**Background**
Vine-growers are short of trained hands for winter pruning, and research groups want a machine on which to develop the work. They need a mobile manipulator: a battery-driven wheeled base that carries a jointed arm with a two-finger gripper. It drives along the row, finds a cane, takes hold of it and later cuts it. Wires, posts and canes will touch the arm anywhere along its length.

**Goals**
- Work on cordons 0.8 to 1.2 m above the ground, with the tool face at least 400 mm outside the robot's own wheels.
- Carry 3 kg at the tool face.
- Feel contact along the arm, not only at the hand.
- Open the gripper at least 60 mm and press with at least 50 N a finger.
- Drive at 1.2 m/s on the level, and drive and hold on slopes of 8 degrees.
- Run for half an hour at full power: 24 V, 900 W.
- Any stop, from either side, halts wheels and arm until reset. Without power the arm holds its pose, yet a person can push it away.

**Constraints**
- When driving: at most 700 mm wide, 1.1 m long and 2 m high. Mass at most 140 kg.
- Tool face to ISO 9409-1-50-4-M6.
- It carries the users' arm controller: 19 inch, two units (IEC 60297), 355 mm deep, 7 kg, 230 V in, 48 V 12 A out. It also carries a 13-inch laptop, and a depth camera of 90 x 25 x 25 mm at the hand.
- Dry weather, IP20.
- Twenty a year. A premium product: function comes before price, but tooling must suit that number.
- The maker is a small machine builder with a general metal, plastics and electronics workshop, and the usual outside suppliers of castings, forgings, mouldings, sections, gears, boards and finishes.

The designer's answer:

**Reaching past the tyre**

The height of the shoulder comes first. An arm with 316 mm from shoulder to elbow, 384 mm from elbow to wrist, and elbow offsets of 82.5 mm stretches to 719 mm at the wrist. The wrist adds 138 mm to the tool face, so the full reach is 858 mm. If the arm stands on the base's deck, 356 mm up, its shoulder is at 689 mm. A cordon at 1.2 m is then 511 mm above it, which leaves √(858² − 511²) = 689 mm sideways, or 389 mm past the tyre. That misses 400.

So I put a frame under the arm. The shoulder rises to 1,097 mm, and the worst case becomes the low cordon: √(858² − 297²) = 805 mm, or 505 mm past the tyre. The frame also gives the controller a place. Its rails stand 450 mm apart, as in a rack, and the controller hangs on end between them. The price is a higher centre of gravity.

I choose seven axes over six, because the spare one swings the elbow round a wire while the hand stays on the cane. A force sensor at the wrist would be cheaper, but it is blind to a post against the forearm. Every joint therefore gets its own torque sensor.

**Seven joints from two drives**

The shoulder carries the most. Stretched level, 3 kg at the tool face asks 3 × 9.81 × 0.858 = 25 N m. I estimate the arm's own weight at 60 more, 85 in all. A frameless motor of 1.25 N m through a 100:1 strain wave gear gives 87 N m after about 30 % losses. That is enough, with almost nothing over.

This margin decides the wrist. Using the large drive in all seven joints would save a set of drawings, but its motor, gear and main bearing weigh 0.69 kg more than the small ones. Two of those at the wrist add 1.39 × 9.81 × 0.72 = 9.8 N m at the shoulder, against 2 to spare. So axes 1 to 4 take a 98 mm cartridge and axes 5 to 7 one of 78 mm, rated at 12 N m. Three kilograms at the fingertips ask 3 × 9.81 × 0.228 = 6.7 N m there.

Each cartridge is built and tested on the bench, then slid into a hollow link. A bore and shoulder locate it, and four radial M5 screws clamp it by friction: 4 × 7,000 N × 0.2 × 0.049 m = 274 N m, against a gear peak of 157. The sensor's rim runs in a crossed roller bearing, so its four spokes see the gear's torque and not the tilting load of the arm.

The brake must hold a dead arm and still let a person push it. A spring throws a bolt between the webs of a steel star, and the star sits in a slip clutch: 150 N × 0.35 × 2 faces × 10.65 mm = 1.1 N m, or 110 at the joint. That holds the 85. With the gear's losses it gives way at about 157 N m, a push of some 220 N at 0.7 m.

Power and data run through the hollow shafts. The cable tubes have bores of 12 mm in the large drive and 7 in the small, with a PTFE liner, and the leads are tied at both ends so that they twist only inside it. Slip rings would add wear for joints that never turn endlessly. Only the camera's USB lead and a short lead from the last link to the hand run outside.

**Standing on three wheels**

Four driven wheels would steer by dragging their tyres over wet soil. Two driven wheels and one caster turn on the spot, and three wheels always touch the ground without suspension. A second caster in front would stop forward tipping, but it would need springing and would stand in the view of the low safety scanner. I leave it out, and the drive axle becomes the front tipping line. That is this robot's main weakness.

At the limits of 140 kg, 3 kg of load and 8 degrees, with a tenth of the weight as rolling drag, the wheels must push 143 × 9.81 × (0.139 + 0.1) = 335 N. That is 22 N m at each 260 mm tyre. The gearmotors give 28 N m and 660 degrees a second, or 1.5 m/s. Their brakes hold 2 × 24 / 0.13 = 369 N against a pull of 195 N. The motor does not carry the wheel: a 25 mm axle in two 6005 bearings does.

To drive, the arm lies back over the frame. I estimate that the robot then tips forward at 2.8 m/s² on the level and at 1.1 going down 10 degrees. A tilt sensor and the safety controller allow 1.5 m/s with a 1 m/s² ramp up to 4 degrees, and 0.5 m/s with 0.5 m/s² up to 10. Beyond that they stop it. If the power fails, though, the wheel brakes slip at 20 N m each and slow it by 2 × 20 / 0.13 / 118 = 2.6 m/s². The rolling drag makes that 3.6, enough to tip it. They must be set to slip sooner, yet still hold the 195 N.

**Supply**

Two 12 V, 40 Ah lead batteries hold 960 Wh and sit low behind the axle, where their weight helps against tipping. Half an hour at 900 W takes 450 Wh. The controller, computer, laptop supply and network switch need 600 + 150 + 65 + 5 = 820 W at 230 V, so the inverter is one of 1,000 W.

**The hand**

One gearmotor moves both fingers through a toothed belt, with one finger on each run, so they stay centred. 1.8 N m at a pitch radius of 12.9 mm is 140 N, or 70 N a finger. Each finger travels 40 mm.

**Making twenty**

The foot and links 1 to 6 are hollow and curved inside, where a cutter cannot reach, and dies would never pay. They are sand-cast in A356 round one core, with walls of 4 mm or more and 2 mm of stock where seats are bored. Covers, bumpers and hand shells are printed in PA12, which needs no tool. The cartridges' sensors and housings are turned and milled, in 7075 except for the small housing, which is 6061. The body is a skin of 2 mm steel on plates of 6 and 8 mm, laser-cut, bent and welded. The frame is sawn 30 mm slotted profile, so equipment can move along it. Long sheet and profile edges are dressed by hand, the sheet's before it is coated. Motors, gears, bearings, scanner and safety units are bought.

**Assembly and service**

The body is welded and coated, then takes wheels, batteries and electronics. Deck and frame follow, then controller and arm plate. The arm grows from the foot outward. There is no battery hatch: arm and controller come off by four screws each, six more free the deck, and two people lift it. I accept that for a research machine.

**Check against the brief**

- Reach: met, 505 mm past the tyre at 0.8 m and 552 at 1.2 m.
- Payload: to be tested. On paper 3 kg at the tool face takes 85 of 87 N m. With 3 kg at the fingertips it takes 88, so with that load the arm mustn't stretch fully. If the weighed arm asks more than 62 N m for itself, axis 2 needs a stronger motor.
- Contact: a sensor in each joint; sensitivity to be tested.
- Gripper: opening met, 80 mm. Force not shown yet: 70 N before losses, and the belt's tooth rating must be confirmed for the belt bought.
- Speed: met, 1.5 m/s.
- Slope: the drive suffices at 8 degrees, and the brakes must still do so once they are set to slip sooner. Tyre grip, with part of the weight on the caster, has to be worked out from measured wheel loads; grip and stability to be tested on a ramp.
- Running time: to be tested, since lead batteries give less at this current.
- Stops: buttons on both flanks and a two-channel controller; to be proved. Holding the dead arm: to be tested. Pushing it away: missed, since the robot can tip first, forward or sideways.
- Size when driving: met, about 630 mm wide over the cable loops, 0.91 m long and 1.75 m high, but without the legs, which must fold inside the limits.
- Mass: base 70, arm 18, controller 7, frame and its load 20 make 115 kg. These are estimates, and the finished robot may weigh some 12 kg more. That leaves 140 − 127 = 13 kg for the legs, so the limit isn't shown to hold until they are designed and the whole is weighed.
- Tool face: met, four M6 on a 50 mm circle, a 31.5 mm recess and a 6 mm pin. Controller: met, 450 mm between the rails and 402 mm of depth for its 355. Camera: met, on two M3 screws 45 mm apart. Laptop: it only rests on its shelf, and needs a strap before the robot drives. IP20: to be tested on the finished robot.
- Cost: not costed. The castings need patterns and core boxes, and many pieces a drilling jig; nothing needs a die.

Forward tipping stays open. With 3 kg and the arm stretched ahead, I estimate that the robot goes over at 3.7 degrees. The arm may therefore stretch ahead only below 1 degree, pulling at most 15 N, and on slopes it works to the side. A fast forward swing of the shoulder, stopped from above about 90 degrees a second, could still tip it. The arm controller therefore keeps forward swings to 60, where the arm has less than half that energy: (60 / 90)² = 0.44. A test has to prove this limit before anyone uses the robot. No such limit helps when a person pulls on the stretched arm: 118 × 9.81 × tan 3.7° = 75 N forward, at the height of the centre of gravity, is enough, and freeing the dead arm takes 220. Sideways it is no better: on an upright arm, 220 N at 0.7 m above the shoulder tip with 220 × 1.8 = 396 N m, and over half the 510 mm track the weight resists with at most 118 × 9.81 × 0.255 = 295. Before release the robot therefore needs legs ahead of the axle and on both sides, clear of the scanner's view, that stand on the ground even without power and fold within 700 mm only for driving, and proof that a push on the dead arm then can't tip it any way.

A smaller debt: the wrist casting may keep small shrink holes, so the first ones get sectioned. The model still lacks the legs.

design.py (build123d, millimetres) builds the pieces and their assembly, and ends with product, the parts list, where each made piece names the folder of its shop programs. Its other words: bodies: what moves as one, the first standing still; joins: how the copies of a body hold; joints: a tree, each at 0 in the pose drawn; stops: copies that meet at the end of a range; couples: gears, screws, belts and cables; rolls: how it runs on the floor; springs: their two ends; cables: drawn only; order: each copy with the way it comes from, and how far; show: about six seconds of the product at work; along: threaded on before the wire is fixed; yearly: how many are made in a year; spec: the ratings, loads, sizes and flows of such a product; drives: what moves each axis; tools: tool points with their payload. Part 1 of 5:

FILE: design.py
"""Rolling Panda: a seven-axis torque-sensing arm on a two-wheeled base, for pruning vines."""
import math
from collections import defaultdict, namedtuple
from contextlib import contextmanager
from functools import cache, partial
from types import SimpleNamespace as Sizes

from build123d import *

# The robot faces -x; its drive axle lies at x = 0. It carries the two-finger hand; a pruning shear would take the same flange.

# ---------------------------------------------------------------- arm: axes
SHOULDER_HEIGHT, UPPER_ARM, FOREARM = 333, 316, 384
ELBOW_OFFSET, WRIST_OFFSET, FLANGE_REACH = 82.5, 88, 107
POSE = (0, -68, 0, -139, 0, 161, 45)
TRAVEL_POSE = (0, -90, 0, -80, 0, 90, 45)  # the arm laid back over the frame
LIMITS = ((-166, 166), (-101, 101), (-166, 166), (-176, -4), (-166, 166), (-1, 215), (-166, 166))
ARM_X = 46  # axis 1 behind the drive axle
SHOULDER_SEAM = 192  # seams of axes 1 and 3, from the shoulder
ELBOW_SEAM = UPPER_ARM - SHOULDER_SEAM  # seams of axes 3 and 5, from the elbow
FOREARM_SEAM = FOREARM - ELBOW_SEAM  # seam of axis 5, from the wrist
FOOT_HEIGHT = SHOULDER_HEIGHT - SHOULDER_SEAM
WRIST_SEAM, HAND_SEAM = 44, 51  # seams of axes 6 and 7, from the wrist's other axis
SEAM_GAP = 0.5  # each link ends this far short of its seam
LINK_D, WRIST_D = 110, 88
LINK_WALL = 4
CAST_STOCK = 2  # on faces and bores that are machined
CAST_DRAFT = 1.5

# Rows of the flowing links. Each section stands on a chord of the parting plane:
# (first end x, y, second end x, y, height above, depth below, fullness at the first end, at the second)
SHOULDER_ROWS = (  # x along the barrel, y along the tube
    (-55, -194, 55, -194, 55, 55, 2, 2), (-55, -174, 55, -174, 55, 55, 2, 2), (-55, -154, 55, -154, 55, 55, 2, 2),
    (-51, -127, 63, -127, 55, 55, 2, 2), (-33, -102, 84, -96, 55, 55, 2, 2), (-14, -81, 110, -59, 55, 55, 2, 2.1),
    (-2, -67, 127, -22, 55, 55, 2, 2.8), (4, -60, 129, 16, 55, 55, 2.2, 3.8), (5, -57, 117, 48, 55, 55, 2.2, 2.4),
    (4, -55.5, 78, 55, 55, 55, 2, 2), (1.5, -55, 38, 55, 55, 55, 2, 2), (-2.5, -55, -2.5, 55, 55, 55, 2, 2))
ELBOW_ROWS = (  # x toward the tube, y along it, both from the elbow axis
    (27.5, -126, 137.5, -126, 55, 55, 2, 2), (27.5, -106, 137.5, -106, 55, 55, 2, 2), (27.5, -88, 137.5, -84, 56, 55, 2, 2),
    (25, -75, 134, -50, 62, 54, 2.3, 2), (21, -66, 122, -21, 71, 50, 2.6, 2), (17, -61, 96, -4, 80, 40, 3, 2.1),
    (12, -57, 67, -2, 94, 26, 3.4, 2.7), (6, -55.5, 55.5, 2, 114, 16, 4, 3.6), (-4, -55, 52, 18, 132, 12, 4.6, 4.6), (-18, -52, 45, 32, 140, 12, 5, 5))
NECK_ANGLE = -37  # from the barrel toward the tube
ELBOW_CLOCK = NECK_ANGLE + 15  # of the barrel's screws, clear of both necks
FOREARM_ROWS = (  # x along the wrist axis, y along the forearm
    (-55, -262, 55, -262, 55, 55, 2, 2), (-55, -247, 55, -247, 55, 55, 2, 2), (-54, -230, 58, -230, 54, 54, 2, 2),
    (-41, -208, 73, -208, 49, 49, 2, 2.2), (-10, -186, 88, -186, 42, 42, 2, 2.5), (30, -163, 98, -163, 34, 34, 2.1, 2.8),
    (53, -139, 103, -139, 30, 30, 2.5, 3), (61, -110, 107, -110, 28, 28, 3, 3), (62, -76, 112, -74, 29, 29, 3, 3),
    (60, -55, 119, -42, 37, 37, 2.6, 2.8), (56, -48, 125, -8, 47, 47, 2.2, 2.8), (53, -45.5, 120, 27, 49, 49, 2.2, 2.8),
    (50, -44.5, 100, 47, 48, 48, 2, 2.2), (46.5, -44, 70, 46, 46, 46, 2, 2), (41.5, -44, 41.5, 44, 44, 44, 2, 2))
WRIST_WEB_ROWS = (  # x from axis 6 toward axis 7, y away from the flange
    (-4, 38, -4, -16, 34, 8, 3, 3), (20, 53, 20, -22, 42, 9, 3, 3), (45, 68, 45, -22, 40, 17, 2.8, 3),
    (68, 76, 68, -18, 33, 30, 2.6, 3), (84, 68, 84, -12, 28, 28, 2.6, 3))
FOOT_ROWS = (  # (height, front, back, half width, fullness in front, behind)
    (-2, 73, -138, 80, 2.2, 5), (25, 67, -136, 76, 2.2, 5), (52, 62, -131, 71, 2.1, 4.4), (70, 59.5, -118, 67, 2.1, 3.5),
    (90, 57.5, -91, 62, 2.1, 2.6), (108, 56.3, -66, 57.5, 2.05, 2.1), (124, 55.5, -56.5, 55.6, 2, 2), (143, 55, -55, 55, 2, 2))
HAND_ROWS = (  # (distance from the flange, half width, half thickness)
    (-9, 86, 22), (-6, 92, 26), (4, 96, 29), (30, 100, 31.5), (56, 102, 31), (63, 101, 28), (66, 97, 24))

# ---------------------------------------------------------------- arm: seats, covers and fittings
SEAT_DEPTH = 32
SEAT_SCREW_Z, SEAT_SCREW_ANGLES = 24, (60, 120, 240, 300)  # radial screws on both sides of each seam
SEAT_SCREW_SUNK, RECESS_D, RECESS_STEP = 1.5, 11, 0.6
SEAT_SCREW_M, SEAT_SCREW_HEAD, SEAT_SINK = 5, (9.3, 2.7), 9  # ISO 14581; head: across, high
SEAT_SCREW_L, LONG_SEAT_SCREW_L = 14, 25
SLIP_FIT, PILOT_FIT, GLUE_GAP, BEARING_FIT, PRESS_FIT, RUBBER_FIT = 0.04, 0.02, 0.06, 0.01, 0.04, 0.4  # on the diameter
LINK_PLUG_D, LINK_PLUG_L = 6, 3.5
SHOULDER_PLUGS = (((87, -83, -25.5), (7, -5, -5)), ((127.5, 8, -25.5), (10, 1, -1)), ((-18, -90.5, -22.5), (-7, 6.5, -2)))  # (place, outward)
ELBOW_PLUGS = (((103, -66, 54.5), (4, -1, 9)), ((115.5, -63.5, -41.5), (7, 1, -7.5)))
WRIST_PLUGS = (((117.5, 50, -32.5), (6.5, 0, -7.5)),)
FOOT_PLUGS = (((-84, -24, 92), (-5.5, 0, 8.5)), ((-84, 24, 92), (-5.5, 0, 8.5)), ((-19, 78.5, 19), (0, 10, 2)))
SCOOP_D = 114  # room for the neighbour's barrel
ELBOW_CUT, ELBOW_MOUTH_D, ELBOW_LIP = 80, 86, 6  # the elbow bumper's seat
ELBOW_TIP = (41, 35)  # the egg's small end: how far from the axis, radius
ELBOW_BUMPER_H, ELBOW_CAP_D, ELBOW_CAP_H = 22, 74, 31
ELBOW_SCREWS = (48, (NECK_ANGLE, NECK_ANGLE + 120, NECK_ANGLE + 240))
STRIP_X, STRIP_SLOPE = 98, 7.5  # the plane that carries the forearm's bumper and inlay
STRIP_WALL = 5
INLAY_HEAD_R, INLAY_NECK, INLAY_WAIST, INLAY_END = 35, 62, 13, 176
INLAY_STEP = (-134, -76, 5)  # the bumper reaches in on one side: from, to, and how near the middle
COVER_WALL = 2.5
STRIP_SCREWS, INLAY_LIP = ((-198, 0), (21, 35), (21, -35)), 1.5
STRIP_TOE = (-175, 36)  # centre and radius of the bumper's end, which is blunt and not a feather edge
COUNTERBORE_D, STRIP_NOTCH_Z = 6.4, 9  # counterbores that all but meet a bumper's skin are open toward it
STRAP_Y, STRAP_LEAD = (-120, -97), (109, 18)
COUPLING_AT, COUPLING_L = (360, -125, 1248), 48  # of the camera's lead, under the elbow
WRIST_BARREL_END, WRIST_MOUTH_D, WRIST_CAP_H, WRIST_CAP_SCREW_R = 48, 56, 8, 34
PILOT_Y, PILOT_TILT, PILOT_D, PILOT_H, PILOT_MOUTH_D, PILOT_SCREW_R = 74, -10, 64, 6, 42, 26
KEY_FOIL_D = 44
FLANGE_D, FLANGE_H, FLANGE_PCD, FLANGE_RECESS_D, FLANGE_PIN_D = 63, 10, 50, 31.5, 6  # ISO 9409-1-50-4-M6
GRIP_REACH, GRIP_W, GRIP_SCREW_Z = 92, 34, (-46, -20)
GRIP_BUTTON, GRIP_BUTTON_AT, GRIP_LEAD_ANGLE = (20, 10, 9), (69, -28), 78
GRIP_BACK_Z, MODE_BUTTON, MODE_BUTTON_Y = (-54, -38), (12, 5, 6), 82  # the grip's back: at its root, at its tip
HAND_FUSE, HAND_FUSE_AT = (10, 26, 9), (20, -3)  # inside link 7
SOCKET_PITCH, SOCKET_THREAD_L, ARM_SOCKET_D = 1, 8, 16  # round connectors M8 x 1, M12 x 1 (IEC 61076-2) and M16 x 1
SOLE_T, SOLE_REAR, SOLE_FRONT, SOLE_HALF = 10, -156, 76, 95
FOOT_BOLTS = ((40, 82), (40, -82), (-146, 58), (-146, -58))
FOOT_PINS, FOOT_PIN_D = ((27, 87), (27, -87)), 6
PIN_SLOT_L, FOOT_SLOT_DEPTH = 7, 6  # for the pins that only clock the foot and the hand
FOOT_PANEL = ((16, 0), (8, 85), (-106, 56), (-116, 0))
FOOT_PANEL_Y, FOOT_PANEL_LEAN, FOOT_PANEL_R = 82, 10, 16
FOOT_SOCKET_X, FOOT_SOCKET_Z, FOOT_SOCKET_THREADS = (-16, -42, -70), 36, (8, 12, 16)
NETWORK_SOCKET, RJ45 = (22, 8), (11.9, 7, 4.1)  # its square and height; IEC 60603-7: width, height, latch
LIGHT_X, LIGHT_Z, LIGHT_L, LIGHT_STEM = 0, 30, 54, (5, 13)

# ---------------------------------------------------------------- arm: drive cartridges; z = 0 is the seam, +z the output
GEAR_RATIO = 100
LARGE = Sizes(
    name="Large", link_d=LINK_D, seat_d=98, rear_d=84, torque=87, peak=157, speed=150, housing_metal="aluminium 7075-T6",
    cross=(70, 90, 10), cross_z=-2, cross_grams=190, neck_d=76, seal_d=84, nut_d=77, lug_h=5.5,
    gear=25, spline_d=85, spline_z=(-20, -10), spline_pcd=75, spline_screws=(12, 16), cup_d=62, gear_grams=(190, 80, 150),
    boss_d=40, boss_t=4.5, hub_z=(15, 24), hub_pcd=30, hub_screws=(9, 5, 12), hub_d=43, spoke_w=5, recess_d=66,
    stator_d=69, stator_bore=43, stator_l=27, stack=18, motor_nm=1.25, peak_amps=15, motor_grams=(250, 90), wall_z=-28,
    ball="6804", journal_d=20, ball_d=32, ball_w=7, ball_ring_d=23.8, ball_grams=18, preload=30, tube=(14, 12),
    tail_ball="6704", tail_ball_d=27, tail_ring_d=22.3, tail_grams=6, terminal_at=(-23.5, 9), terminal_h=11,
    flange_t=4, clutch_force=150, clutch_nut_flats=24, lead_r=31.5, lead_step=11, lead_d=2.4, lead_hole=4, bush_sunk=0,
    post_r=38, brake_r=22.5, star_d=48, encoder_d=30, spread=8, gauge_screws=(16.5, (30, 230)))
SMALL = Sizes(
    name="Small", link_d=WRIST_D, seat_d=78, rear_d=64, torque=12, peak=28, speed=180, housing_metal="aluminium 6061-T6",
    cross=(50, 66, 8), cross_z=-3, cross_grams=80, neck_d=55, seal_d=61, nut_d=56, lug_h=3.5,
    gear=14, spline_d=50, spline_z=(-16.5, -10.5), spline_pcd=44, spline_screws=(6, 12), cup_d=36, gear_grams=(40, 18, 32),
    boss_d=23, boss_t=3.5, hub_z=(12, 18), hub_pcd=17, hub_screws=(8, 3, 8), hub_d=26, spoke_w=2.5, recess_d=56,
    stator_d=50, stator_bore=31, stator_l=16, stack=8, motor_nm=0.28, peak_amps=3.9, motor_grams=(62, 24), wall_z=-27,
    ball="6802", journal_d=15, ball_d=24, ball_w=5, ball_ring_d=17.9, ball_grams=7, preload=15, tube=(9, 7),
    tail_ball="6702", tail_ball_d=21, tail_ring_d=16.9, tail_grams=4, terminal_at=(-18.5, 8), terminal_h=10,
    flange_t=5, clutch_force=33, clutch_nut_flats=18, lead_r=22.5, lead_step=15, lead_d=1.6, lead_hole=3, bush_sunk=1,
    post_r=28, brake_r=19.5, star_d=41, encoder_d=24, spread=0, gauge_screws=(10.5, (135, 315)))
STAR_T, STAR_WEB, BOARD_T, FOIL_T, POST_H, POST_STUD, POST_ANGLES = 1.5, 40, 1.6, 0.3, 14, 10, (60, 180, 300)
BRAKE_D, BRAKE_L, BRAKE_LUG_H, BRAKE_SCREWS = 13, 25, 5.5, ((8.5, -4.5), (8.5, 4.5))
BOLT_D, BOLT_L, BOLT_STROKE = 6, 14, 3  # the stroke is also the way from the bearing plate to the magnet
BOLT_VENT = 1.5  # lets air into the magnet's blind bore, so that the bolt drops freely
SPRING_D, SPRING_WIRE, SPRING_L = 3.3, 0.25, 7
CLUTCH_PLATE_T, LINING_T, CLUTCH_NUT_T, CLUTCH_PITCH, CLUTCH_THREAD_L = 1.2, 1.5, 2.5, 0.5, 4.5
CLUTCH_SPRING_H, PRELOAD_H, SPRING_BITE = 1.5, 1, 0.15  # the wave springs' fitted heights, and how far they press in
SNAP_RING_T, SNAP_RING_W, SNAP_GROOVE, SNAP_LAND = 1.2, 1.75, (1.3, 0.6), 1.2  # groove: width, depth; the land lies behind it
SHAFT_FLAT, TAIL_FLAT, GREASE_DISC_T, BOSS_PILOT, LUG_ANGLE, LOCK_RING_PROUD, NECK_STEP = 0.5, 0.7, 1.5, 1, 11, 3.5, 0.4
MAGNET_RING_T, MAGNET_RING_GAP, CODE_DISC_L, CODE_DISC_GAP, SET_SCREW_L = 2.5, 2, 6, 2.7, 3  # gaps: from the bare board
TAIL_BALL_W, BRIDGE_WALL, BRIDGE_LEG, BRIDGE_PILLAR_D = 4, 2, (5, 3), 7  # leg: width, thickness
SPOUT_D, SPOUT_BORE, SPOUT_L, CABLE_TIE, LINER_WALL = 9, 6, 6, (2.5, 1), 0.3  # tie: width, thickness
BUS_PLUG = (10.2, 5.2, 17)  # XT30, plugged together
GAUGE_BOARD_D, GAUGE_BOARD_HOLE, GAUGE_PLUG_R, GAUGE_SPACER_T, ADAPTER_L, ADAPTER_LIP = 46, 13, 17, 2, 20, 2.5
for size in (LARGE, SMALL):
    size.cross_top = size.cross_z + size.cross[2]
    size.top_z = size.cross_top + 6
    size.rim_z = size.top_z + size.lug_h + 0.5  # underside of the sensor's rim
    size.boss_z = size.hub_z[0] + BOSS_PILOT
    size.gauge_z = size.hub_z[1] + FOIL_T + GAUGE_SPACER_T  # underside of the gauge board
    size.ball_z = size.spline_z[0] - 3 - size.ball_w  # rear face of the front bearing
    size.land_z = size.ball_z - SNAP_GROOVE[0] - SNAP_LAND
    size.stack_z = size.wall_z - 1 - (size.stator_l - size.stack) / 2  # front of the motor's stack
    size.plate_in = size.wall_z - size.stator_l - 1.5
    size.rear_z = size.plate_in - 1.5
    size.plate_out = size.rear_z - size.flange_t
    size.rear_ball_z = size.plate_out + PRELOAD_H + 1
    size.star_z = size.rear_ball_z - CLUTCH_PLATE_T - LINING_T - STAR_T
    size.clutch_nut_z = size.star_z - LINING_T - CLUTCH_PLATE_T - CLUTCH_SPRING_H  # its loaded face
    size.board_z = size.plate_out - POST_H
    size.tail_z, size.nose_z = size.board_z + MAGNET_RING_GAP, size.spline_z[1] - 0.5
    size.disc_z = size.board_z - BOARD_T - CODE_DISC_GAP
    size.tube_end = size.disc_z - CODE_DISC_L
    size.bridge_z = size.tube_end + TAIL_BALL_W - BRIDGE_LEG[1]  # back of the bridge's legs
    size.spout_z = size.tube_end - 0.5 - BRIDGE_WALL  # back of its cup
    size.ball_seat = size.ball_d - BEARING_FIT
    size.nose_d, size.ring_seat, size.middle_d = size.journal_d - 1, size.journal_d - 2, size.ball_ring_d - 0.4
    size.shaft_bore, size.tube_seat, size.liner_bore = size.tube[0] + 2, size.tube[0] - 0.5, size.tube[1] - 1

# ---------------------------------------------------------------- hand
HAND_WALL, HAND_SPLIT, HAND_LEAD_Y = 2, 40, -80
HAND_PANEL = (74, 11, 27, 0.5)  # sunk into both faces: half length, from, to, depth
HAND_PANEL_NOTCH = (30, 22, 6)  # in its lower edge: half length at the edge and at the top, height
HAND_PLATE = (46, 160, 6)
HAND_DECK_Z, HAND_DECK_T, HAND_DECK_L, PILLARS = 36, 4, 187, (19, 50)
SHELL_SCREWS = (17, 36)
RAIL_L, RAIL_PITCH, CARRIAGE, CARRIAGE_HOLES = 140, 20, (20, 29, 10), (15, 10)  # size 9 miniature guide
PULLEY_D, PULLEY_Y, PULLEY_TEETH, BELT_PITCH, BELT_W, BELT_T = 25, 84.75, 27, 3, 6, 1.2  # 3MGT belt
PULLEY_FLANGE_D = PULLEY_D + 2 * BELT_T
IDLER_SLOT, KEY_HOLE = 3, 6  # travel that tightens the belt; way for the flange screws' key
CAGE_D, CAGE_BORE, CAGE_DEPTH, CAGE_SPIGOT = 14, 11.2, 15, 8  # round the flange screws
FINGER_STROKE, FINGER_Y, FINGER_W, FINGER_TIP_Z, GRASP_Z = 40, 55, 21, 112, 103
CARRIER_T, TIP_SIZE, PAD_T = 3.5, 18, 1.5
FINGER_NOTCH, FINGER_NOTCH_Z = 6.2, 15  # lets a straight driver at the finger's screws
CAMERA, CAMERA_SCREW_GAP, CAMERA_AT, CAMERA_TILT = (25, 90, 25), 45, (84, 0, 20), -25
CAMERA_PAD_X, CAMERA_PAD_Z, CAMERA_PAD_HALF = 33, 14, 39

# ---------------------------------------------------------------- base; the body's sizes are those of its inner faces
SHEET_T, SHEET_R, CORNER_R = 2, 2, 8
FLOOR_Z, TAIL_Z, BODY_TOP, DECK_T = 75, 202, 348, 8
DECK_Z = BODY_TOP + DECK_T
NOSE_X, NOSE_Z, FLOOR_X, TAIL_X, REAR_X = -188, 165, (-150, 315), 390, 506
NOSE_FACE = NOSE_X - SHEET_T
BELLY_HALF, BODY_HALF, TAIL_HALF, FLANK_X = 200, 276, 84, (-121, 180)
BODY_PLAN = ((NOSE_X, BELLY_HALF), (FLANK_X[0], BODY_HALF), (FLANK_X[1], BODY_HALF), (REAR_X, TAIL_HALF))
DECK_OVERHANG, BAND_H, ARCH_TRIM_W = 7, 13, 22
DECK_SCREWS = ((-118, 182), (226, 208), (415, 52))
DISPLAY_X, DISPLAY = 460, (26, 76)
TYRE_D, TYRE_W, TRACK, RIM_D, RIM_W, TREAD_BLOCKS = 260, 85, 510, 120, 62, 56
AXLE_Z = TYRE_D / 2
ARCH_R, ARCH_ANGLES, SKIRT_FOOT_X = 150, (31, 139), 150
PLATE_T = 6  # motor plates, rim, battery frame and bar
MOTOR_D, MOTOR_L, MOTOR_PCD, MOTOR_HOLE, MOTOR_PILOT_L = 90, 170, 76, 56, 5
AXLE_D, AXLE_BEARING, AXLE_BEARING_Y, AXLE_END_D, HUB_PCD = 25, (47, 12), (200, 224), 20, 58  # bearings 6005
HUB_Y, HUB_D = (236, 276), 38
KEY_L, KEYS = 20, {AXLE_END_D: (6, 6, 3.5, 2.8), AXLE_D: (8, 7, 4, 3.3)}  # DIN 6885 A: width, height, depth in the shaft, in the hub
CASTER_X, CASTER_TRAIL, CASTER_D, CASTER_W, CASTER_BOLTS = 450, 34, 160, 40, (38, 36)
BATTERY, BATTERY_X, TIE_Y, TIE_L = (197, 165, 170), 200, 179, 195
FOAM_T, BATTERY_GAP, BAR_W = 6, 4, 30  # foam tape, squeezed into the gap round and over the batteries, takes up 2 of tolerance on each case
POLE_FUSE = (30, 60, 22)
FLOOR_SCREW_X = 265
TRAY_X, TRAY_Z, TRAY_GAP, TRAY_SCREW_Y, LEDGE_W = (-130, 45), 200, 3, 176, 26
SAFETY_BOX, SAFETY_X, TILT_SENSOR = (86, 124, 46), 354, (40, 40, 20)
SCANNER_X, SCANNER_W, SCANNER_Z, SCANNER_SCREWS = -250, 102, (105, 175, 257), ((-214, 190), (-214, 218))
SCANNER_SEAMS = (246, 227, 184)  # the sloping one in front and behind, and the level one
PANEL_Z, PANEL_HOLE = 297, 22.5
STOP_ALONG, SWITCHES_ALONG = 40, (256, 300, 340)  # along the tapered flank
NOSE_CONTACT_Y, NOSE_VENT, NOSE_LEAD_Z = 103, (150, 215), 290

# ---------------------------------------------------------------- frame and what it carries
PROFILE, SLOT_W, SLOT_LIP, CORE_D = 30, 8.2, 2.2, 6.8
RACK_OPENING, RACK_HOLES = 450, (76.2, 465.1)  # 19 inch, two units, IEC 60297
FRAME_X, FRAME_HALF, FRAME_TOP, MID_RAIL_Z = (-138, 202), (RACK_OPENING + PROFILE) // 2, 752, 473  # centre lines, and the top face
POST_HOLE_Z, TAPE_Z, TAPE_W = 32, 562, 25
TOP_RAIL_Z = FRAME_TOP - PROFILE / 2
BRACKET, BRACKET_T, BRACKET_HOLE = 28, 4, 17
ARM_PLATE_X, ARM_PLATE_T, ARM_PLATE_SCREW_X = (-30, 203), 12, (10, 170)
ARM_Z = FRAME_TOP + ARM_PLATE_T
CONTROLLER, CONTROLLER_X, CONTROLLER_EAR = (89, 444, 352), -77, (483, 3)
RACK_STRIP_T, RACK_STRIP_SCREW = 6, 20
CONTROLLER_Z = FRAME_TOP + RACK_STRIP_T
INVERTER, INVERTER_AT = (200, 330, 94), (76, -15)
SHELF_T, SHELF_X, SHELF_SCREW_X = 3, (-20, 150, 295), 65
COMPUTER, COMPUTER_AT = (170, 300, 200), (85, 0)
LAPTOP_SUPPLY, LAPTOP_SUPPLY_AT = (46, 100, 30), (262, 60)
DECK_EARTH, PLATE_EARTH = (150, 180), (20, 190)  # earth screws
BUTTON_BOX, BUTTON_BOX_AT = (68, 68, 54), ((256, -150), (256, -60))
LAPTOP, LAPTOP_AT, LAPTOP_OPEN = (200, 305, 13), (308, -38), 21
LAPTOP_SHELF_X, LAPTOP_SHELF_Z, LAPTOP_SHELF_SCREW = 395, 755, 110
NETWORK_SWITCH, NETWORK_SWITCH_AT, SWITCH_EAR_T = (100, 160, 44), (290, -38), 2.5


# ================================================================ helpers
def polar(radius, angle, z=0):
    return Vector(radius * math.cos(math.radians(angle)), radius * math.sin(math.radians(angle)), z)


def circle_of(radius, angles, z=0):
    return [polar(radius, angle, z) for angle in angles]


def spaced(count, first=0):
    return [first + k * 360 / count for k in range(count)]


def corners(x, y, z=0, about=(0, 0)):
    return [Vector(about[0] + i * x, about[1] + j * y, z) for i in (-1, 1) for j in (-1, 1)]


def rod(d, z0, z1, at=Location()):
    return Solid.make_cylinder(d / 2, abs(z1 - z0), Plane.XY.offset(min(z0, z1))).moved(at)


def block(x0, x1, y0, y1, z0, z1):
    return Solid.make_box(abs(x1 - x0), abs(y1 - y0), abs(z1 - z0), Plane((min(x0, x1), min(y0, y1), min(z0, z1))))


def half_section(profile):
    """The face through the corners (diameter, z), to be revolved about z."""
    return Face(Wire.make_polygon([(d / 2, 0, z) for k, (d, z) in enumerate(profile) if (d, z) != tuple(profile[k - 1])]))


def turned(profile, at=Location()):
    return Solid.revolve(half_section(profile), 360, Axis.Z).moved(at)


def stepped(outside, inside=None, edge=0.3):
    """Corners of a turned piece. Both lists run z, diameter, z, diameter, ... z upward; outer corners are chamfered by edge."""
    def run(steps):
        return [(steps[k], steps[k + i]) for k in range(1, len(steps), 2) for i in (-1, 1)]

    points = run(outside) + run(inside or (outside[0], 0, outside[-1]))[::-1]
    profile = []
    for k, (d, z) in enumerate(points):
        before, here, after = (Vector(p[0] / 2, p[1]) for p in (points[k - 1], points[k], points[(k + 1) % len(points)]))
        if d and (here - before).cross(after - here).Z > 0 and min((here - before).length, (after - here).length) > 2.5 * edge:
            profile += [(round(2 * p.X, 3), round(p.Y, 3)) for p in (here + (other - here).normalized() * edge for other in (before, after))]
        else:
            profile.append((round(d, 3), round(z, 3)))
    return profile


def outline(points, radius=0):
    """A flat face with rounded corners."""
    face = Face(Wire.make_polygon([tuple(p) for p in points]))
    face = face if face.normal_at().Z > 0 else -face
    return face.fillet_2d(radius, face.vertices()) if radius else face


def oblong(x0, x1, y0, y1, radius=0):
    return outline([(x0, y0), (x1, y0), (x1, y1), (x0, y1)], radius)


def disc(d, at=(0, 0)):
    return Face(Wire.make_circle(d / 2, Plane((*tuple(at)[:2], 0))))


def slot_outline(length, width):
    """Along x, with round ends."""
    with BuildSketch(mode=Mode.PRIVATE) as sketch:
        SlotOverall(length, width)
    return sketch.sketch.face()


def both_sides(half):
    return [(x, -y) for x, y in half] + list(half)[::-1]


def facing(point, way):
    """A place whose z points along way."""
    return Plane(origin=point, z_dir=way).location


# Holes. Threads are drawn plain, at their major diameter.
Drilled = namedtuple("Drilled", "at way d depth thread thread_depth sink reamed recess fine", defaults=(0, 0, 0, False, 0, 0))
PITCH = {2.5: 0.45, 3: 0.5, 4: 0.7, 5: 0.8, 6: 1, 8: 1.25, 12: 1.75}
CLEARANCE = {2.5: 2.9, 3: 3.4, 4: 4.5, 5: 5.5, 6: 6.6, 8: 9}
SUNK_HEAD = {3: 6.72, 4: 8.96, 5: 11.2, 6: 13.44, 8: 17.92}  # ISO 10642
UP, DOWN = Vector(0, 0, 1), Vector(0, 0, -1)


def plain(at, way, d, depth, reamed=False):
    return Drilled(Vector(at), Vector(way), d, depth, reamed=reamed)


def clear(at, way, m, depth):
    return plain(at, way, CLEARANCE[m], depth)


def sunk(at, way, m, depth, recess=0):
    """recess: how far a bore for the countersink reaches out from the head."""
    return Drilled(Vector(at), Vector(way), CLEARANCE[m], depth, sink=SUNK_HEAD[m], recess=recess)


def tapped(at, way, m, depth, fine=0):
    """fine: the pitch, if it isn't the coarse one."""
    pitch = fine or PITCH[m]
    return Drilled(Vector(at), Vector(way), round((m - pitch) * 20 + 0.01) / 20, depth + 2 * pitch, m, depth, fine=fine)


def drill(holes):
    """Takes the holes out of the piece that is being built."""
    cutters = []
    for hole in holes:
        profile = [(0, -hole.depth - 0.3 * hole.d), (hole.d, -hole.depth)]
        if hole.thread:
            profile += [(hole.d, -hole.thread_depth), (hole.thread, -hole.thread_depth)]
        if hole.sink:
            profile += [(hole.d, (hole.d - hole.sink) / 2), (hole.sink, 0)]
        if hole.recess:
            profile.append((RECESS_D, RECESS_STEP))  # the rim of the drill's point
        cutters.append(turned([*profile, (profile[-1][0], hole.recess or 1), (0, hole.recess or 1)], facing(hole.at, -hole.way)))
    add(cutters, mode=Mode.SUBTRACT)


def cut_away(*shapes):
    for shape in shapes:
        add(shape, mode=Mode.SUBTRACT)


def join_on(*shapes):
    for shape in shapes:
        add(shape)


# Folded sheet: a path of its underside in the xz plane, the metal to the left of it, its width along y.
Fold = namedtuple("Fold", "thickness radius k legs bends")
Leg = namedtuple("Leg", "start end origin way")  # from start to end in the flat; origin: where start lies


def folding(path, thickness, radius):
    points = [Vector(x, 0, z) for x, z in path]
    ways = [(b - a).normalized() for a, b in zip(points, points[1:])]
    bends = [math.degrees(math.atan2(a.X * b.Z - a.Z * b.X, a.dot(b))) for a, b in zip(ways, ways[1:])]
    k = 0.38 if radius <= thickness else 0.43 if radius <= 3 * thickness else 0.5
    backs = [0, *((radius + thickness * (angle > 0)) * math.tan(math.radians(abs(angle) / 2)) for angle in bends), 0]
    legs, start = [], 0
    for i, way in enumerate(ways):
        length = (points[i + 1] - points[i]).length - backs[i] - backs[i + 1]
        legs.append(Leg(start, start + length, points[i] + way * backs[i], way))
        start += length + math.radians(abs((*bends, 0)[i])) * (radius + k * thickness)
    return Fold(thickness, radius, k, legs, bends)


def in_flat(fold, leg, x, z):
    """Where a point of that leg lies along the flat."""
    return fold.legs[leg].start + (Vector(x, 0, z) - fold.legs[leg].origin).dot(fold.legs[leg].way)


def fold_up(flat, fold):
    """Adds the legs and bends of a blank to the piece that is being built."""
    solids = []
    for leg, angle in zip(fold.legs, (*fold.bends, 0)):
        normal = leg.way.cross(Vector(0, 1, 0))
        place = Plane(leg.origin - leg.way * leg.start, leg.way, normal).location
        face = (flat & oblong(leg.start, leg.end, -2000, 2000)).faces()[0]
        solids.append(Solid.extrude(face, UP * fold.thickness).moved(place))
        if angle:
            rim = solids[-1].faces().sort_by(Axis(leg.origin, leg.way))[-1]
            centre = leg.origin + leg.way * (leg.end - leg.start) + normal * (fold.radius + fold.thickness if angle > 0 else -fold.radius)
            solids.append(Solid.revolve(rim, abs(angle), Axis(centre, (0, -math.copysign(1, angle), 0))))
    add(solids)


def pierced(face, *windows):
    return face.cut(*windows).faces()[0]


def section_points(row, count=64):
    """Points round one section, from the chord's first end over the top and back underneath. Fullness 2 is an ellipse, 5 nearly square."""
    xa, ya, xb, yb, above, below, full_a, full_b = row
    points = []
    for angle in spaced(count):
        c, s = -math.cos(math.radians(angle)), math.sin(math.radians(angle))
        full = full_a if c < 0 else full_b
        reach = (abs(c) ** full + abs(s) ** full) ** (-1 / full)
        share = (1 + c * reach) / 2
        points.append(Vector(xa + (xb - xa) * share, ya + (yb - ya) * share, s * reach * (above if s > 0 else below)))
    return points


def evened(rows, count):
    """Rows at even steps, on curves that pass through the given ones and never overshoot them."""
    steps = [math.dist(a[:2], b[:2]) + math.dist(a[2:4], b[2:4]) for a, b in zip(rows, rows[1:])]
    rates = [[(v - u) / h for u, v in zip(a, b)] for a, b, h in zip(rows, rows[1:], steps)]
    slopes = [rates[0], *([2 * p * q / (p + q) if p * q > 0 else 0 for p, q in zip(a, b)] for a, b in zip(rates, rates[1:])), rates[-1]]
    out = []
    for i in range(count):
        s, k = i * sum(steps) / (count - 1), 0
        while k < len(steps) - 1 and s > steps[k]:
            s, k = s - steps[k], k + 1
        t, h = s / steps[k], steps[k]
        out.append([(1 + 2 * t) * (1 - t) ** 2 * a + t * (1 - t) ** 2 * h * p + t * t * (3 - 2 * t) * b + t * t * (t - 1) * h * q
                    for a, b, p, q in zip(rows[k], rows[k + 1], slopes[k], slopes[k + 1])])
    return out


def lofted(rings):
    """A smooth solid through closed rings of points, with flat ends."""
    skin = Face.make_surface_from_array_of_points([ring + ring[:1] for ring in rings], tol=0.15, min_deg=3, max_deg=3)
    ends = [Face(Wire([edge])) for edge in skin.edges() if (edge @ 0 - edge @ 1).length < 1e-4]
    return Solid(Shell([skin, *ends]))


def flowing(rings, wall=0):
    """The body through rings; with a wall (a size, or a function of the place), the room inside it."""
    if not wall:
        return lofted(rings)
    inner = []
    for i, ring in enumerate(rings):
        before, after = rings[max(i - 1, 0)], rings[min(i + 1, len(rings) - 1)]
        middle = sum(ring, Vector()) / len(ring)
        square = (ring[0] - middle).cross(ring[len(ring) // 4] - middle).normalized()
        inner.append([])
        for j, point in enumerate(ring):
            inward = square.cross(ring[(j + 1) % len(ring)] - ring[j - 1]).normalized()
            run = after[j] - before[j]
            steep = min(math.hypot(1, run.dot(inward) / max(abs(run.dot(square)), 0.1)), 2.2)
            inner[-1].append(point + inward * (steep * (wall(point) if callable(wall) else wall)))
    return lofted(inner)


def parting_swell(point):
    """What a casting gains toward its parting for draft, as a negative wall."""
    return min(0.024 * abs(point.Z) - 0.6, 0)


def rings_of(rows, count):
    return [section_points(row) for row in evened(rows, count)]


# ================================================================ arm: outer bodies; z = 0 is each link's parting plane
@cache
def shoulder_body(wall=0):
    return flowing(rings_of(SHOULDER_ROWS, 70), wall)


def elbow_rings(rows, count):
    """The barrel stands along the pull, and has draft."""
    lean = math.tan(math.radians(CAST_DRAFT)) / (LINK_D / 2)

    def drafted(p):
        share = 1 - lean * (p.Z if p.X < 0 else abs(p.Z)) * min(max((80 - math.hypot(p.X, p.Y)) / 24, 0), 1)
        return Vector(p.X * share, p.Y * share, p.Z)

    return [[drafted(p) for p in ring] for ring in rings_of(rows, count)]


@cache
def elbow_body(wall=0):
    nose = [(*tuple(polar(LINK_D / 2, NECK_ANGLE + 180 + turn))[:2], *tuple(polar(LINK_D / 2, NECK_ANGLE + 180 - turn))[:2], *ELBOW_ROWS[-1][4:])
            for turn in (90, 75, 60, 45, 32, 20, 10, 4)]
    return flowing(elbow_rings((*ELBOW_ROWS, *nose), 90), wall)


@cache
def forearm_body(wall=0):
    return flowing(rings_of(FOREARM_ROWS, 80), wall)


@cache
def wrist_web(wall=0):
    return flowing(rings_of(WRIST_WEB_ROWS, 24), wall)


@cache
def foot_body(wall=0):
    rows = [(front, z, back, z, half, half, full_front, full_back) for z, front, back, half, full_front, full_back in FOOT_ROWS]
    return flowing([[Vector(p.X, -p.Z, p.Y) for p in ring] for ring in rings_of(rows, 40)], wall)


@cache
def hand_body(wall=0):
    rows = [(half, z, -half, z, thick, thick, 5, 5) for z, half, thick in HAND_ROWS]
    return flowing([[Vector(p.Z, p.X, p.Y) for p in ring] for ring in rings_of(rows, 30)], wall)


# ================================================================ arm: links
def seat_at(origin, x, z):
    """A cartridge's seat: on the seam, z into the link."""
    return Plane(origin, x, z).location


FOOT_SEAT = seat_at((0, 0, FOOT_HEIGHT), (1, 0, 0), DOWN)
SHOULDER_TUBE, SHOULDER_BARREL = seat_at((0, -SHOULDER_SEAM, 0), UP, (0, 1, 0)), seat_at((0, 0, 0), (0, 1, 0), (1, 0, 0))
ELBOW_TUBE, ELBOW_BARREL = seat_at((ELBOW_OFFSET, -ELBOW_SEAM, 0), (1, 0, 0), (0, 1, 0)), seat_at((0, 0, 0), polar(1, ELBOW_CLOCK), UP)
FOREARM_TUBE, FOREARM_HEAD = seat_at((0, -FOREARM_SEAM, 0), UP, (0, 1, 0)), seat_at((WRIST_SEAM, 0, 0), (0, 1, 0), (1, 0, 0))
WRIST_BARREL, WRIST_TUBE = seat_at((0, 0, -WRIST_SEAM), polar(1, 3), UP), seat_at((WRIST_OFFSET, -HAND_SEAM, 0), (1, 0, 0), (0, 1, 0))
FLANGE_SEAT = seat_at((0, 0, HAND_SEAM - FLANGE_REACH), polar(1, 45), UP)
STRIP = Plane((STRIP_X, 0, 0), polar(1, 90 - STRIP_SLOPE), polar(1, -STRIP_SLOPE)).location
PILOT = Plane((WRIST_OFFSET, PILOT_Y, 0), polar(1, PILOT_TILT), polar(1, 90 + PILOT_TILT)).location
CORE_PRINT = 25


def point_of(place, *point):
    return (place * Location(Vector(*point))).position


def way_of(place, *way):
    return point_of(place, *way) - place.position


def seat_screws(seat, size):
    return [seat * facing(polar(size.link_d / 2 - SEAT_SCREW_SUNK, angle, SEAT_SCREW_Z), polar(1, angle)) for angle in SEAT_SCREW_ANGLES]


def seat_holes(*seats):
    return [sunk(place.position, way_of(place, DOWN), SEAT_SCREW_M, 6, 12)._replace(sink=SEAT_SINK) for seat in seats for place in seat_screws(*seat)]


def plug_holes(plugs):
    return [plain(point, -Vector(out).normalized(), LINK_PLUG_D, 9) for point, out in plugs]


def seat_cut(seat, size):
    """The seam's face and the bore, with its lead-in."""
    d, face_d = size.seat_d, size.link_d + 4
    return turned([(0, -2 * CAST_STOCK), (face_d, -2 * CAST_STOCK), (face_d, SEAM_GAP), (d + 1, SEAM_GAP), (d, SEAM_GAP + 0.5), (d, SEAT_DEPTH),
                   (0, SEAT_DEPTH)], seat)


def seat_sleeve(seat, size):
    return rod(size.link_d + 2, -10, SEAT_DEPTH + 4, seat)


def seat_core(seat, size, depth=SEAT_DEPTH + 6):
    return rod(size.seat_d - 2 * CAST_STOCK, -CORE_PRINT, depth, seat)


def foot_panel(inset=0):
    """The flat pads on both flanks of the foot."""
    lean = math.tan(math.radians(FOOT_PANEL_LEAN))
    side = outline([(x + inset * (1 if x < 0 else -1), z - inset) for x, z in FOOT_PANEL])
    side = side.fillet_2d(FOOT_PANEL_R - inset, side.vertices().sort_by(Axis.Y)[-2:])
    front = outline([(s * (FOOT_PANEL_Y - inset - lean * z), z) for s, z in ((-1, -10), (1, -10), (1, 100), (-1, 100))])
    pads = (Solid.extrude(Plane.XZ.offset(-100) * side, (0, -200, 0)) & Solid.extrude(Plane.YZ.offset(-150) * front, (200, 0, 0))).solid()
    return pads if inset else pads.fillet(4, [edge for edge in pads.edges() if edge.center().Z > 1 and abs(edge.center().Y) > 1])


def on_foot_panel(x, z, side):
    lean = math.radians(FOOT_PANEL_LEAN)
    return Plane((x, side * (FOOT_PANEL_Y - z * math.tan(lean)), z), (-side, 0, 0), (0, side * math.cos(lean), math.sin(lean))).location


FOOT_SOCKETS, ARM_SOCKET = [on_foot_panel(x, FOOT_SOCKET_Z, 1) for x in FOOT_SOCKET_X], on_foot_panel(FOOT_SOCKET_X[2], FOOT_SOCKET_Z, -1)
STATUS_LIGHTS = [on_foot_panel(LIGHT_X, LIGHT_Z, side) for side in (-1, 1)]


@cache
def foot_outside():
    sole = outline(both_sides([(SOLE_REAR, 70), (-128, 85), (0, 85), (22, SOLE_HALF), (52, SOLE_HALF), (SOLE_FRONT, 30)]), 8)
    with BuildPart() as part:
        extrude(Plane.XY.offset(-CAST_STOCK - 0.5) * sole, SOLE_T + CAST_STOCK + 0.5, taper=3)
        join_on(foot_body(), foot_panel())
        fillet(part.faces().filter_by(Plane.XY).sort_by(Axis.Z)[1].inner_wires()[0].edges(), 2.5)
    return part.part


@cache
def foot_room():
    with BuildPart() as part:
        join_on(foot_body(LINK_WALL), foot_panel(LINK_WALL + 1))
        cut_away(seat_sleeve(FOOT_SEAT, LARGE), block(-200, 200, -200, 200, -20, SOLE_T))
        join_on(seat_core(FOOT_SEAT, LARGE))
        extrude(Plane.XY.offset(-CORE_PRINT) * oblong(-112, 42, -52, 52, 40), CORE_PRINT + SOLE_T + 1)
    return part.part


def sole_holes():
    return [*(clear(p, UP, 8, SOLE_T + 3) for p in FOOT_BOLTS), *(plain(p, UP, FOOT_PIN_D, SOLE_T + 2, True) for p in FOOT_PINS)]


def pin_slot(point, d):
    """It lies along the line to the other pin or the spigot, so that their distance may stray by 0.5."""
    return Pos(point) * Rot(0, 0, 90) * slot_outline(PIN_SLOT_L, d + PILOT_FIT)


def sole_slot():
    return pin_slot(FOOT_PINS[1], FOOT_PIN_D)


def foot_holes():
    return [*(tapped(p.position, way_of(p, DOWN), m, 12, SOCKET_PITCH) for p, m in zip(FOOT_SOCKETS, FOOT_SOCKET_THREADS)),
            tapped(ARM_SOCKET.position, way_of(ARM_SOCKET, DOWN), ARM_SOCKET_D, 12, SOCKET_PITCH),
            *(plain(p.position, way_of(p, DOWN), LIGHT_STEM[0], 20) for p in STATUS_LIGHTS), *seat_holes((FOOT_SEAT, LARGE)), *plug_holes(FOOT_PLUGS)]


@cache
def make_foot():
    with BuildPart() as part:
        add(foot_outside())
        cut_away(foot_room(), block(-200, 200, -200, 200, -20, 0), seat_cut(FOOT_SEAT, LARGE))
        drill(sole_holes() + foot_holes())
        extrude(sole_slot(), FOOT_SLOT_DEPTH, dir=UP, mode=Mode.SUBTRACT)
    return part.part


def finish_link(room, seats, holes=()):
    """Hollows the casting that is being built, bores its seats and drills it."""
    cut_away(room, *(seat_cut(*seat) for seat in seats))
    drill([*seat_holes(*seats), *holes])


SHOULDER_SEATS = ((SHOULDER_TUBE, LARGE), (SHOULDER_BARREL, LARGE))


@cache
def shoulder_room():
    with BuildPart() as part:
        add(shoulder_body(LINK_WALL))
        cut_away(*(seat_sleeve(*seat) for seat in SHOULDER_SEATS))
        join_on(*(seat_core(*seat) for seat in SHOULDER_SEATS))
    return part.part


@cache
def make_shoulder_link():
    """Links 1 and 2."""
    with BuildPart() as part:
        add(shoulder_body())
        finish_link(shoulder_room(), SHOULDER_SEATS, plug_holes(SHOULDER_PLUGS))
    return part.part


ELBOW_SEATS = ((ELBOW_TUBE, LARGE), (ELBOW_BARREL, LARGE))


@cache
def elbow_room():
    with BuildPart() as part:
        add(flowing(rings_of(ELBOW_ROWS, 50), lambda p: LINK_WALL + 0.03 * max(p.Z - 10, 0)))
        cut_away(seat_sleeve(ELBOW_TUBE, LARGE), block(-200, 200, -200, 200, ELBOW_CUT - ELBOW_LIP, 200),
                 turned([(0, -60), (SCOOP_D + 2 * LINK_WALL, -60), (SCOOP_D + 2 * LINK_WALL, LINK_WALL), (LINK_D - 2, LINK_WALL + 7),
                         (LINK_D - 2, SEAT_DEPTH + 4), (0, SEAT_DEPTH + 4)]))
        cored = LARGE.seat_d - 2 * CAST_STOCK
        join_on(seat_core(ELBOW_TUBE, LARGE),
                turned([(0, -58), (SCOOP_D, -58), (SCOOP_D, SEAM_GAP - CAST_STOCK), (cored, SEAM_GAP - CAST_STOCK), (cored, SEAT_DEPTH + 5),
                        (cored + 4, SEAT_DEPTH + 10),
                        (cored - 2, ELBOW_CUT - ELBOW_LIP - 1), (ELBOW_MOUTH_D, ELBOW_CUT - ELBOW_LIP - 1), (ELBOW_MOUTH_D, ELBOW_CUT + CORE_PRINT),
                        (0, ELBOW_CUT + CORE_PRINT)]))
    return part.part


def elbow_holes():
    return [tapped(p, DOWN, 3, 8) for p in circle_of(*ELBOW_SCREWS, ELBOW_CUT)] + plug_holes(ELBOW_PLUGS)


@cache
def make_elbow_link():
    """Links 3 and 4."""
    with BuildPart() as part:
        add(elbow_body())
        cut_away(block(-200, 200, -200, 200, ELBOW_CUT, 200))
        finish_link(elbow_room(), ELBOW_SEATS, elbow_holes())
    return part.part


def notch(point, z):
    """Opens a counterbore from the height z up, away from the joint's axis."""
    reach, x, y = COUNTERBORE_D, *tuple(point)[:2]
    return block(0, 2 * reach, -reach / 2, reach / 2, z, 40).moved(Pos(point) * Rot(0, 0, math.degrees(math.atan2(y, x))))

@cache
def make_elbow_bumper():
    """Egg-shaped where it meets the link, round where it holds the cap."""
    offset, tip_r = ELBOW_TIP
    barrel_r, angles = LINK_D / 2 - 1.5, spaced(48, NECK_ANGLE)
    circles = [(offset * k / 10, barrel_r + (tip_r - barrel_r) * (k / 10) ** 1.5) for k in range(11)]
    radii = [max(p.X + math.sqrt(max(r * r - p.Y * p.Y, 0)) for shift, r in circles for p in [polar(shift, angle - NECK_ANGLE)] if abs(p.Y) < r)
             for angle in angles]
    top = ELBOW_CAP_D / 2 + 3
    rings = [[polar(r + (top - r) * (0.45 * t + 0.55 * t**3), angle, ELBOW_CUT + ELBOW_BUMPER_H * t) for r, angle in zip(radii, angles)]
             for t in (k / 11 for k in range(12))]
    with BuildPart() as part:
        add(lofted(rings))
        cut_away(turned([(0, -1), (ELBOW_CAP_D + 6.6, -1), (ELBOW_CAP_D + 6.6, 14), (ELBOW_CAP_D + 0.6, 14), (ELBOW_CAP_D + 0.6, 30), (0, 30)],
                        Pos(0, 0, ELBOW_CUT)))
        cut_away(rod(ELBOW_MOUTH_D, ELBOW_CUT - 1, ELBOW_CUT + 8))
        for p in circle_of(*ELBOW_SCREWS, ELBOW_CUT):
            cut_away(rod(CLEARANCE[3], -1, 6, Pos(p)), rod(COUNTERBORE_D, 5, 30, Pos(p)))
        cut_away(*(notch(p, 5) for p in circle_of(*ELBOW_SCREWS, ELBOW_CUT)[1:]))
    return part.part


@cache
def make_elbow_cap():
    r, wall = ELBOW_CAP_D / 2, 2
    with BuildPart() as part:
        with BuildSketch(Plane.XZ.offset(0).shift_origin((0, 0, ELBOW_CUT))):
            with BuildLine():
                Polyline((r - wall, ELBOW_BUMPER_H - 1), (r - wall, 11), (r + 3, 11), (r + 3, 13.9), (r, 13.9), (r, ELBOW_BUMPER_H))
                TangentArc((0, ELBOW_CAP_H), (r, ELBOW_BUMPER_H), tangent=(1, 0))
                Line((0, ELBOW_CAP_H), (0, ELBOW_CAP_H - wall))
                TangentArc((0, ELBOW_CAP_H - wall), (r - wall, ELBOW_BUMPER_H - 1), tangent=(1, 0))
            make_face()
        revolve(axis=Axis.Z)
    return part.part


FOREARM_SEATS = ((FOREARM_TUBE, LARGE), (FOREARM_HEAD, SMALL))
FOREARM_WINDOW_D, FOREARM_SLOT = 56, (-165, -85, 18)  # service openings under the inlay


def beyond_strip(by=0):
    return block(-300, 100, -80, 80, by, 80).moved(STRIP)


def forearm_openings():
    start, end, width = FOREARM_SLOT
    slot = STRIP * Pos(0, 0, -STRIP_WALL - 2) * oblong(start, end, -width / 2, width / 2, width / 2 - 1)
    return [rod(FOREARM_WINDOW_D, -STRIP_WALL - 2, CORE_PRINT + 10, STRIP), Solid.extrude(slot, way_of(STRIP, UP) * (CORE_PRINT + 15))]


@cache
def forearm_room():
    with BuildPart() as part:
        add(forearm_body(LINK_WALL))
        cut_away(beyond_strip(-STRIP_WALL), *(seat_sleeve(*seat) for seat in FOREARM_SEATS))
        join_on(*(seat_core(*seat) for seat in FOREARM_SEATS), *forearm_openings())
    return part.part


def forearm_holes():
    return [tapped(point_of(STRIP, x, y, 0), way_of(STRIP, DOWN), 3, 7) for x, y in STRIP_SCREWS]


@cache
def make_forearm():
    """Link 5."""
    with BuildPart() as part:
        add(forearm_body())
        cut_away(beyond_strip())
        finish_link(forearm_room(), FOREARM_SEATS, forearm_holes())
    return part.part


def keyhole(grow, z0, z1):
    """The inlay's outline, as a prism on the strip's plane."""
    r, waist = INLAY_HEAD_R + grow, INLAY_WAIST + grow
    brow = polar(r, 120)
    with BuildSketch(Plane.XY.offset(z0)) as sketch:
        with BuildLine():
            ThreePointArc((brow.X, brow.Y), (r, 0), (brow.X, -brow.Y))
            for side in (1, -1):
                Spline((brow.X, side * brow.Y), (-INLAY_NECK, side * waist), tangents=((-brow.Y, side * brow.X), (-1, 0)))
                Line((-INLAY_NECK, side * waist), (-INLAY_END + INLAY_WAIST, side * waist))
            ThreePointArc((-INLAY_END + INLAY_WAIST, waist), (-INLAY_END - grow, 0), (-INLAY_END + INLAY_WAIST, -waist))
        make_face()
        start, end, near = INLAY_STEP
        add(outline([(start + 0.4 * grow, -near - grow), (end - 0.4 * grow, -near - grow), (end + 12 - 0.4 * grow, -near - grow - 12),
                     (start - 12 + 0.4 * grow, -near - grow - 12)]), mode=Mode.SUBTRACT)
    return Solid.extrude(sketch.sketch.face(), UP * (z1 - z0)).moved(STRIP)


@cache
def make_forearm_bumper():
    with BuildPart() as part:
        add(forearm_body())
        add(beyond_strip(), mode=Mode.INTERSECT)
        cut_away(forearm_body(COVER_WALL).cut(keyhole(INLAY_LIP + 2, -1, 60), *(rod(10.4, -1, 40, STRIP * Pos(p)) for p in STRIP_SCREWS)))
        cut_away(keyhole(0.3, -1, 60), keyhole(INLAY_LIP + 0.3, -1, 2.1))
        for x, y in STRIP_SCREWS:
            cut_away(rod(CLEARANCE[3], -1, 4, STRIP * Pos(x, y)), rod(COUNTERBORE_D, 3, 40, STRIP * Pos(x, y)))
        cut_away(*(notch(p, STRIP_NOTCH_Z).moved(STRIP) for p in STRIP_SCREWS[1:]))
        centre, radius = STRIP_TOE
        extrude(STRIP * Pos(centre, 0, -1) * pierced(oblong(-2 * radius, -10, -radius, radius), disc(2 * radius)), 10, dir=way_of(STRIP, UP), mode=Mode.SUBTRACT)
    return part.part


@cache
def make_forearm_inlay():
    with BuildPart() as part:
        add(forearm_body())
        add(keyhole(0, 0, 60), mode=Mode.INTERSECT)
        join_on(keyhole(INLAY_LIP, 0, 2))
        cut_away(forearm_body(COVER_WALL) & keyhole(-COVER_WALL, -1, 60))
    return part.part


WRIST_SEATS = ((WRIST_BARREL, SMALL), (WRIST_TUBE, SMALL))


def beyond_pilot(by=0):
    return block(-70, 70, -70, 70, by, 60).moved(PILOT)


@cache
def wrist_outside():
    """The barrel of axis 6, the tube of axis 7 and the fairing between them, with stock on their ends."""
    waist = WRIST_D + 2 * WRIST_SEAM * math.tan(math.radians(CAST_DRAFT))
    with BuildPart() as part:
        add(turned([(0, -WRIST_SEAM - CAST_STOCK), (WRIST_D, -WRIST_SEAM - CAST_STOCK), (waist, 0), (WRIST_D - 0.4, WRIST_BARREL_END + CAST_STOCK),
                    (0, WRIST_BARREL_END + CAST_STOCK)]))
        join_on(turned([(0, -CAST_STOCK), (WRIST_D, -CAST_STOCK), (WRIST_D, 105), (WRIST_D - 6, 125), (WRIST_D - 14, 140), (0, 140)], WRIST_TUBE), wrist_web())
        cut_away(beyond_pilot(CAST_STOCK))
    return part.part


@cache
def wrist_room():
    cored, wide, sleeve = SMALL.seat_d - 2 * CAST_STOCK, WRIST_D - 2 * LINK_WALL - 1, SEAT_DEPTH + 4
    lip = WRIST_SEAM + WRIST_BARREL_END - ELBOW_LIP
    with BuildPart() as part:
        add(wrist_web(LINK_WALL))
        cut_away(rod(WRIST_D - 2, -10, sleeve, WRIST_BARREL), rod(WRIST_D - 2, -10, sleeve, WRIST_TUBE))
        join_on(turned([(0, -CORE_PRINT), (cored, -CORE_PRINT), (cored, sleeve + 1), (wide, sleeve + 5), (wide, 105), (wide - 12, 135), (0, 135)], WRIST_TUBE))
        cut_away(beyond_pilot(-ELBOW_LIP))
        join_on(rod(PILOT_MOUTH_D, -ELBOW_LIP - 2, CORE_PRINT, PILOT),
                turned([(0, -CORE_PRINT), (cored, -CORE_PRINT), (cored, sleeve + 1), (wide, sleeve + 5), (wide, lip), (WRIST_MOUTH_D, lip),
                        (WRIST_MOUTH_D, lip + CORE_PRINT + ELBOW_LIP), (0, lip + CORE_PRINT + ELBOW_LIP)], WRIST_BARREL))
    return part.part


WRIST_CAP_SCREWS = circle_of(WRIST_CAP_SCREW_R, (90, 270))
PILOT_SCREWS = circle_of(PILOT_SCREW_R, (90, 270))


def wrist_holes():
    return [*(tapped(p + UP * WRIST_BARREL_END, DOWN, 3, 8) for p in WRIST_CAP_SCREWS),
            *(tapped(point_of(PILOT, p), way_of(PILOT, DOWN), 3, 8) for p in PILOT_SCREWS), *plug_holes(WRIST_PLUGS)]


@cache
def make_wrist():
    """Link 6."""
    with BuildPart() as part:
        add(wrist_outside())
        cut_away(beyond_pilot(), rod(WRIST_D + 2, WRIST_BARREL_END, WRIST_BARREL_END + 5))
        finish_link(wrist_room(), WRIST_SEATS, wrist_holes())
    return part.part


@cache
def make_wrist_cap():
    with BuildPart() as part:
        extrude(disc(WRIST_D - 1), WRIST_CAP_H)
        fillet(part.edges().sort_by(Axis.Z)[-1], WRIST_CAP_H - 1.5)
        cut_away(rod(WRIST_MOUTH_D, -1, WRIST_CAP_H - 2.5))
        for p in WRIST_CAP_SCREWS:
            cut_away(rod(CLEARANCE[3], -1, 5, Pos(p)), rod(6.4, 4, 10, Pos(p)))
    return part.part


@cache
def make_keypad():
    with BuildPart() as part:
        extrude(disc(PILOT_D), PILOT_H)
        fillet(part.edges().sort_by(Axis.Z)[-1], 2.5)
        cut_away(rod(4, -1, PILOT_H))
        for p in PILOT_SCREWS:
            cut_away(rod(CLEARANCE[3], -1, 5, Pos(p)), rod(6.4, 4, 10, Pos(p)))
    return part.part


def make_key_foil():
    with BuildPart() as part:
        extrude(disc(KEY_FOIL_D), 0.8)
        with BuildSketch(Plane.XY.offset(0.8)):
            Circle(6)
            with PolarLocations(15, 4, 45):
                Circle(5)
        extrude(amount=0.6)
    return part.part


LINK7_Z, LINK7_CEILING = HAND_SEAM - FLANGE_REACH, -FLANGE_H - 3
LINK7_PROFILE = stepped((LINK7_Z + SEAM_GAP, WRIST_D, -FLANGE_H, FLANGE_D, 0),
                        (LINK7_Z + SEAM_GAP, SMALL.seat_d, LINK7_Z + SEAT_DEPTH, 72, LINK7_CEILING, 16, -4, FLANGE_RECESS_D, 0), 0.5)
FLANGE_PIN = polar(FLANGE_PCD / 2, 90)
HAND_SOCKET, GRIP_LEAD = (facing(polar(WRIST_D / 2, angle, -18.5), polar(1, angle)) for angle in (270, GRIP_LEAD_ANGLE))
GRIP_SCREWS = [facing((0, WRIST_D / 2, z), (0, 1, 0)) for z in GRIP_SCREW_Z]
GRIP_BUTTONS = [Plane((side * GRIP_W / 2, *GRIP_BUTTON_AT), (0, 1, 0), (side, 0, 0)).location for side in (-1, 1)]
GRIP_BACK = Vector(0, 26, GRIP_BACK_Z[0]), Vector(0, GRIP_REACH, GRIP_BACK_Z[1])
GRIP_SLOPE = (GRIP_BACK[1] - GRIP_BACK[0]) / (GRIP_BACK[1] - GRIP_BACK[0]).Y
MODE_PLACE = Plane(GRIP_BACK[1] - GRIP_SLOPE * (GRIP_REACH - MODE_BUTTON_Y), (1, 0, 0), GRIP_SLOPE.cross(Vector(1, 0, 0))).location


def flange_holes():
    return [tapped(p, DOWN, 6, FLANGE_H + 5) for p in circle_of(FLANGE_PCD / 2, spaced(4, 45))] + [plain(FLANGE_PIN, DOWN, FLANGE_PIN_D, 7, True)]


def link7_side_holes():
    return [*seat_holes((FLANGE_SEAT, SMALL)), tapped(HAND_SOCKET.position, (0, 1, 0), 8, 11, SOCKET_PITCH),
            plain(GRIP_LEAD.position, way_of(GRIP_LEAD, DOWN), 4, 9), *(tapped(place.position, (0, -1, 0), 3, 9) for place in GRIP_SCREWS)]


@cache
def make_link_7():
    with BuildPart() as part:
        revolve(half_section(LINK7_PROFILE), Axis.Z)
        drill(flange_holes() + link7_side_holes())
    return part.part
